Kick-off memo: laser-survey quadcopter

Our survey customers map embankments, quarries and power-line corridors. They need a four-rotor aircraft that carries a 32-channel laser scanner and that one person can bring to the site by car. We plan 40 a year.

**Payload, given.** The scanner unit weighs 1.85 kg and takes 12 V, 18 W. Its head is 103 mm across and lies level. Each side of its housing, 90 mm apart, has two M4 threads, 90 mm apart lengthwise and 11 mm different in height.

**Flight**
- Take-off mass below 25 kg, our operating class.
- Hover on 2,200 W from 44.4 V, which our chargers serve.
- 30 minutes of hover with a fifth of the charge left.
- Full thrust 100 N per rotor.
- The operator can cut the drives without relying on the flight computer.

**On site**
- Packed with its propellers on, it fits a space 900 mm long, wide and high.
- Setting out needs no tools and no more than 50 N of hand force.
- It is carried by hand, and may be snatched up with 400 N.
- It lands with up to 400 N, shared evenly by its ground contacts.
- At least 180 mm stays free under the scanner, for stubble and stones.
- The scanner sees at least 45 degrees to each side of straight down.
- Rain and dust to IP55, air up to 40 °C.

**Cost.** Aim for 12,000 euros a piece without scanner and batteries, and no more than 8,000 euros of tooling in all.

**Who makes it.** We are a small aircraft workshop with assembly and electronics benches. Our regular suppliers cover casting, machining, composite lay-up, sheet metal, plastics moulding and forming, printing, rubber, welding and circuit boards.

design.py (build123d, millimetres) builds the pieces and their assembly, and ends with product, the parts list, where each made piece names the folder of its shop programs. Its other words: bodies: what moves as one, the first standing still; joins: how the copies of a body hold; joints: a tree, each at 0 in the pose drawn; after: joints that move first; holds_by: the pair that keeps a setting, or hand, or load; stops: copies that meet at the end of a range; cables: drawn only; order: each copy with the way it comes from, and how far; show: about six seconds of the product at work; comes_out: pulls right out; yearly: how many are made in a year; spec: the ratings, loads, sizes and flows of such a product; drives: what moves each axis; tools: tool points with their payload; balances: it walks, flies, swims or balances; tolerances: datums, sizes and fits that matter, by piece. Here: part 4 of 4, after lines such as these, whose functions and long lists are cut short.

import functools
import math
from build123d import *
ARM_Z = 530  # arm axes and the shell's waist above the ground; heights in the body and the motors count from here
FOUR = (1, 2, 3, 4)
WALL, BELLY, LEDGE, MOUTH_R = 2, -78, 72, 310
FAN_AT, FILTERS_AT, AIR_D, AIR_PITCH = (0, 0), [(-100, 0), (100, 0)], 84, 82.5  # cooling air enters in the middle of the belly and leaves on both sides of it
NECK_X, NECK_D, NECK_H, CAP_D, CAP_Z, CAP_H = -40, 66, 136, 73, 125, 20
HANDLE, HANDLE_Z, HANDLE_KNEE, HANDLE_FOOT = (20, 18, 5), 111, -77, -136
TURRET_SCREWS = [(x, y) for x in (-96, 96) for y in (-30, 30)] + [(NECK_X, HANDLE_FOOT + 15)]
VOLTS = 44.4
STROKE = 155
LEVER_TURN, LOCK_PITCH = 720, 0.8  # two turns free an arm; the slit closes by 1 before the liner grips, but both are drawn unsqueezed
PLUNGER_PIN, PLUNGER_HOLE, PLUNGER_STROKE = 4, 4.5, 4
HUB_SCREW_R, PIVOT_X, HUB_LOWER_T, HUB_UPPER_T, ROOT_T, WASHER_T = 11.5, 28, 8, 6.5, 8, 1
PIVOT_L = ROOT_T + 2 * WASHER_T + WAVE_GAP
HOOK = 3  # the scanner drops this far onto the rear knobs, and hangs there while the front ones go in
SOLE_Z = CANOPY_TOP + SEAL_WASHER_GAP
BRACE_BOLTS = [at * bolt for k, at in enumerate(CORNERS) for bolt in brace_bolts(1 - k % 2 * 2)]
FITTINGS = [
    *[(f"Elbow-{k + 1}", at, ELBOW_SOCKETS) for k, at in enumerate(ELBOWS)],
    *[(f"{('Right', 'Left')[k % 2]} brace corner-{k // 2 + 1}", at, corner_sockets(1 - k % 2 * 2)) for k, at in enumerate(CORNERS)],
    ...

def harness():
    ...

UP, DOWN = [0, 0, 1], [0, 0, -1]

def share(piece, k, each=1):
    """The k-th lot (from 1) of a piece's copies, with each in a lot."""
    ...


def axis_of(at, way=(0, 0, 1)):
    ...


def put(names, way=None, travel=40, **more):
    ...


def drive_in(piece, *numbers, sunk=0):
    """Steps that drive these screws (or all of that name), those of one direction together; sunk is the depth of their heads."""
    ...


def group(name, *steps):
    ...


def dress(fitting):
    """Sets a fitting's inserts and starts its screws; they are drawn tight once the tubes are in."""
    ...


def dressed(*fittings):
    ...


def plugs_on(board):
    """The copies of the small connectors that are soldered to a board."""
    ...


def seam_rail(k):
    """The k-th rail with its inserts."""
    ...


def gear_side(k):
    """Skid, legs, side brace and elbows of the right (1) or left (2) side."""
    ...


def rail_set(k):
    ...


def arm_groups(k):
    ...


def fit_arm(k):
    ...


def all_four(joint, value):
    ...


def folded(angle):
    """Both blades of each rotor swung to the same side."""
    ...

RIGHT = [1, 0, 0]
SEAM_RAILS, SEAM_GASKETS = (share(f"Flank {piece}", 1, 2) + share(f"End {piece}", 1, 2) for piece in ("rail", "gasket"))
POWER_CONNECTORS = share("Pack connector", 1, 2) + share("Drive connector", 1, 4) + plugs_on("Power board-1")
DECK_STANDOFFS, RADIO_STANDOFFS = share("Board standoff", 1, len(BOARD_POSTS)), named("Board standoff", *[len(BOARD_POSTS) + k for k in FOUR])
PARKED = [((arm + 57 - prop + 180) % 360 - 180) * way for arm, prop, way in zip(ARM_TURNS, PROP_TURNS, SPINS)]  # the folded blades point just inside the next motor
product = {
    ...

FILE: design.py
    # Rail 44.4 V: two 6S packs in series on the power board, 8 AWG leads and 150 A anti-spark plugs; 49 A in hover, 120 A at full thrust, 184 A at the motors' peak.
    #   Two 100 A fuses side by side lie in the link between the packs. Pulling a plug isolates the rail.
    #   Each speed controller (80 A, set to hold its motor to 46 A) takes a 12 AWG pair from its own socket and 60 A fuse, and a throttle lead from the flight controller.
    #   Its three phase wires run to the phase socket; the arm's go on from the phase plug through the motor coupler to the stator. An arm that is not fully out has no power.
    #   The motors have no brake or encoder. The shunt amplifier (10 mV an ampere) and the voltage divider reach the flight controller by the sense lead.
    #   Two separately fused feeds go to the regulator board, where each of four converters has a fuse of its own.
    # Rails 5 V a and 5 V b, 3 A each, one on each feed: the flight controller, which feeds the navigation receiver, the camera and the height sensor by their leads.
    # Rail 12 V scanner, 2.5 A: the scanner alone, with its own motor, driver and encoder (1.5 A).
    # Rail 12 V radio, 2.5 A: the radio (0.4 A) and, behind a further fuse, the fan (0.5 A), whose 40 m3/h carry off the hull's 130 W at 10 K.
    # Stop: two sets of four transistors on the power board, in series and each with its own driver, switch the speed controllers' return. The arming button in the belly holds them off until it is latched in,
    #   and the radio's switched output turns them off; both reach the board by the stop connector, past the flight controller.
    # The canopy's coupler carries the radio's supply, data and stop leads and the navigation receiver's lead.
    # Coaxial leads: survey antenna to the inertial unit through the coax coupler, and the two whips to the radio inside the canopy.
    "cables": harness(),
    "order": [
        *[dress(fitting) for fitting, _, _ in FITTINGS],
        *gear_side(1), *gear_side(2), rail_set(1), rail_set(2),
        *[step for k in FOUR for step in arm_groups(k)],
        *[seam_rail(k) for k in FOUR],
        group("belly", put("Lower shell-1"), put([*share("Gland", 1, 2), "Arming button-1"], DOWN), put([*share("Gland nut", 1, 2), "Button nut-1"], UP, 25), put(["Filter fan-1", *share("Exit filter", 1, 2)], UP, 90), *drive_in("Filter screw"),
              *[put(f"@seam rail {k}", UP) for k in FOUR], *[put(gasket, way, 15) for gasket, way in zip(SEAM_GASKETS, (RIGHT, [-1, 0, 0], [0, 1, 0], [0, -1, 0]))]),
        group("controller", put("Controller tray-1"), put("Flight controller-1", UP), *drive_in("Flight controller screw"), put(share("Controller damper", 1, 4), DOWN), put(share("Damper nut", 1, 4), UP)),
        group("core", put("Lower deck-1"), put(share("Deck standoff", 1, 6), UP), put(share("Speed controller", 1, 4), UP), *[put(f"@guide {k}", UP) for k in FOUR], *drive_in("Lower deck screw"), *drive_in("Speed controller screw")),
        group("power board", put("Power board-1"), put(POWER_CONNECTORS, UP)),
        group("regulator board", put("Regulator board-1"), put(plugs_on("Regulator board-1"), UP)),
        group("top deck", put("Upper deck-1"), put(DECK_STANDOFFS, DOWN), put(share("Shell pillar", 1, 4) + share("Canopy pillar", 1, 4), UP), *drive_in("Pillar screw"),
              put("@power board", UP), put("@regulator board", UP), *drive_in("Board screw"), put("@controller", UP), *drive_in("Damper screw")),
        group("foot", put("Antenna foot-1"), put("Mast bush-1", UP), put("Mast-1", UP), put("Antenna jack-1", UP)),
        group("top shell", put("Upper shell-1"), put("@foot", [0, -1, 0]), *drive_in("Foot screw"), put("Canopy gasket-1", UP)),
        group("turret", put("Turret-1"), put(share("Turret insert", 1, len(TURRET_SCREWS)), DOWN, 12), put("Navigation receiver-1", UP), put("Cap gasket-1", UP), put("Turret cap-1", UP), *drive_in("Cap screw")),
        group("canopy frame", put("Canopy frame-1"), put(RADIO_STANDOFFS, UP), put("Radio-1", DOWN), *drive_in("Radio screw")),
        group("canopy", put("Canopy-1"), put(["Turret gasket-1", "Handle gasket-1"], UP), put("@turret", UP), put("@canopy frame", DOWN), *drive_in("Turret screw"), put("Grommet-1", DOWN, 10), put(share("Whip", 1, 2), UP), put(share("Whip nut", 1, 2), DOWN)),
        group("scanner", put(["Inertial unit-1", "Scanner base-1", "Scanner window-1", "Scanner cap-1", "Scanner rotor-1"]), put("Side frame-1", [-1, 0, 0]), put("Side frame-2", RIGHT), *drive_in("Frame screw")),
        group("payload mount", put("Payload column-1"), put("Payload plate-1", UP), *drive_in("Column screw"), put("Payload head-1", DOWN), *drive_in("Head screw"),
              put(share("Payload damper", 1, 4), UP), put(share("Payload damper", 2, 4), DOWN), put(share("Damper sleeve", 1, 4), UP), put("Hook knob-1", [-1, 0, 0], 15), put("Hook knob-2", RIGHT, 15)),

        put("@gear side 2"),
        put(share("Top tube", 1, 2) + share("Cross brace", 1, 2), RIGHT, 70),
        put(share("Gear saddle", 1, 2), RIGHT, 340), put("@rail 1", RIGHT, 290), put("@rail 2", RIGHT, 150), put(share("Gear saddle", 2, 2), RIGHT, 90),
        put(dressed("Camera holder-1"), RIGHT, 240), put("@gear side 1", RIGHT, 70),
        *drive_in("Brace bolt"), *[put(share("Brace nut", k, 2), axis_of(BRACE_BOLTS[2 * k - 1], DOWN), 10) for k in FOUR],
        put("Camera-1", [0, -1, 0]), put("Height sensor-1", DOWN, 15), *drive_in("Sensor screw"),
        put(share("Post seal", 1, 4), UP), put("@belly", UP, 60), put(share("Gear spacer", 1, 4), UP, 90), put("@core", UP, 100), *drive_in("Gear bolt"),
        put("@payload mount", DOWN, 80), put(share("Damper washer", 1, 4), DOWN, 10), *drive_in("Plate screw"),
        *drive_in("Ring screw"),  # only now, when the core has lined up the saddles and the payload's plate the hangers
        *[step for k in FOUR for step in fit_arm(k)], *drive_in("Key screw"),
        put("@top deck", UP, 60), *drive_in("Upper deck screw"),
        put(share("Tray spacer", 1, 4), UP), put("Battery tray-1", UP, 90), *drive_in("Tray screw"), put(["Battery pad-1", *share("Battery buffer", 1, 4)], UP, 90),
        put("@top shell", UP, 130), *drive_in("Shell screw"), *drive_in("Seam screw"), put(["Lead coupler-1", "Coax coupler-1"], UP),
        put("Battery-1", UP, 100), put("Battery-2", UP, 100), put(share("Battery strap", 1, 2), in_place="tied"),
        put("@canopy", UP, 60), put(share("Canopy seal", 1, 4), UP), put(share("Canopy screw", 1, 4), UP, 15), put("Survey antenna-1", UP),
        put("@scanner", path=[[0, 0, HOOK], [0, -20, 0], [0, 0, -40]]), put("Payload knob-1", [-1, 0, 0], 15), put("Payload knob-2", RIGHT, 15), put(["Scanner plug-1", "Coax plug-1"], [0, 1, 0], 15),
        *[put(f"@propeller {k}", UP) for k in FOUR], *drive_in("Hub screw", sunk=PIVOT_L + HUB_UPPER_T),
    ],
    "show": [
        {"move": {**all_four("lock", LEVER_TURN), **all_four("pin", PLUNGER_STROKE), **{f"rotor {k}": turn for k, turn in zip(FOUR, PARKED)}}, "seconds": 0.5},
        {"move": folded(90), "seconds": 0.6},
        {"move": all_four("stow", STROKE), "seconds": 0.7},
        {"move": all_four("stow", 0), "seconds": 0.7},
        {"move": {**folded(0), **all_four("pin", 0), **all_four("lock", 0)}, "seconds": 0.6},
        {"move": {**all_four("rotor", 2160), "scan": 2160}, "seconds": 3.5, "steady": True},
    ],
    "spec": {
        "grams": 22500,
        "volts": VOLTS,
        "watts": 2200,
        "ip": 55,
        "loads": [
            {"on": "Motor base-1", "newtons": 100, "way": UP},  # full thrust; the four arms are alike
            {"on": "Turret-1", "newtons": 400, "way": UP, "at": [NECK_X, -55, ARM_Z + SOLE_Z + HANDLE_Z]},  # the aircraft snatched up by its handle
        ],
        "flows": [{"of": "air", "in": [*FAN_AT, ARM_Z + BELLY + 10], "out": [*at, ARM_Z + BELLY + 10]} for at in FILTERS_AT],
    },
}
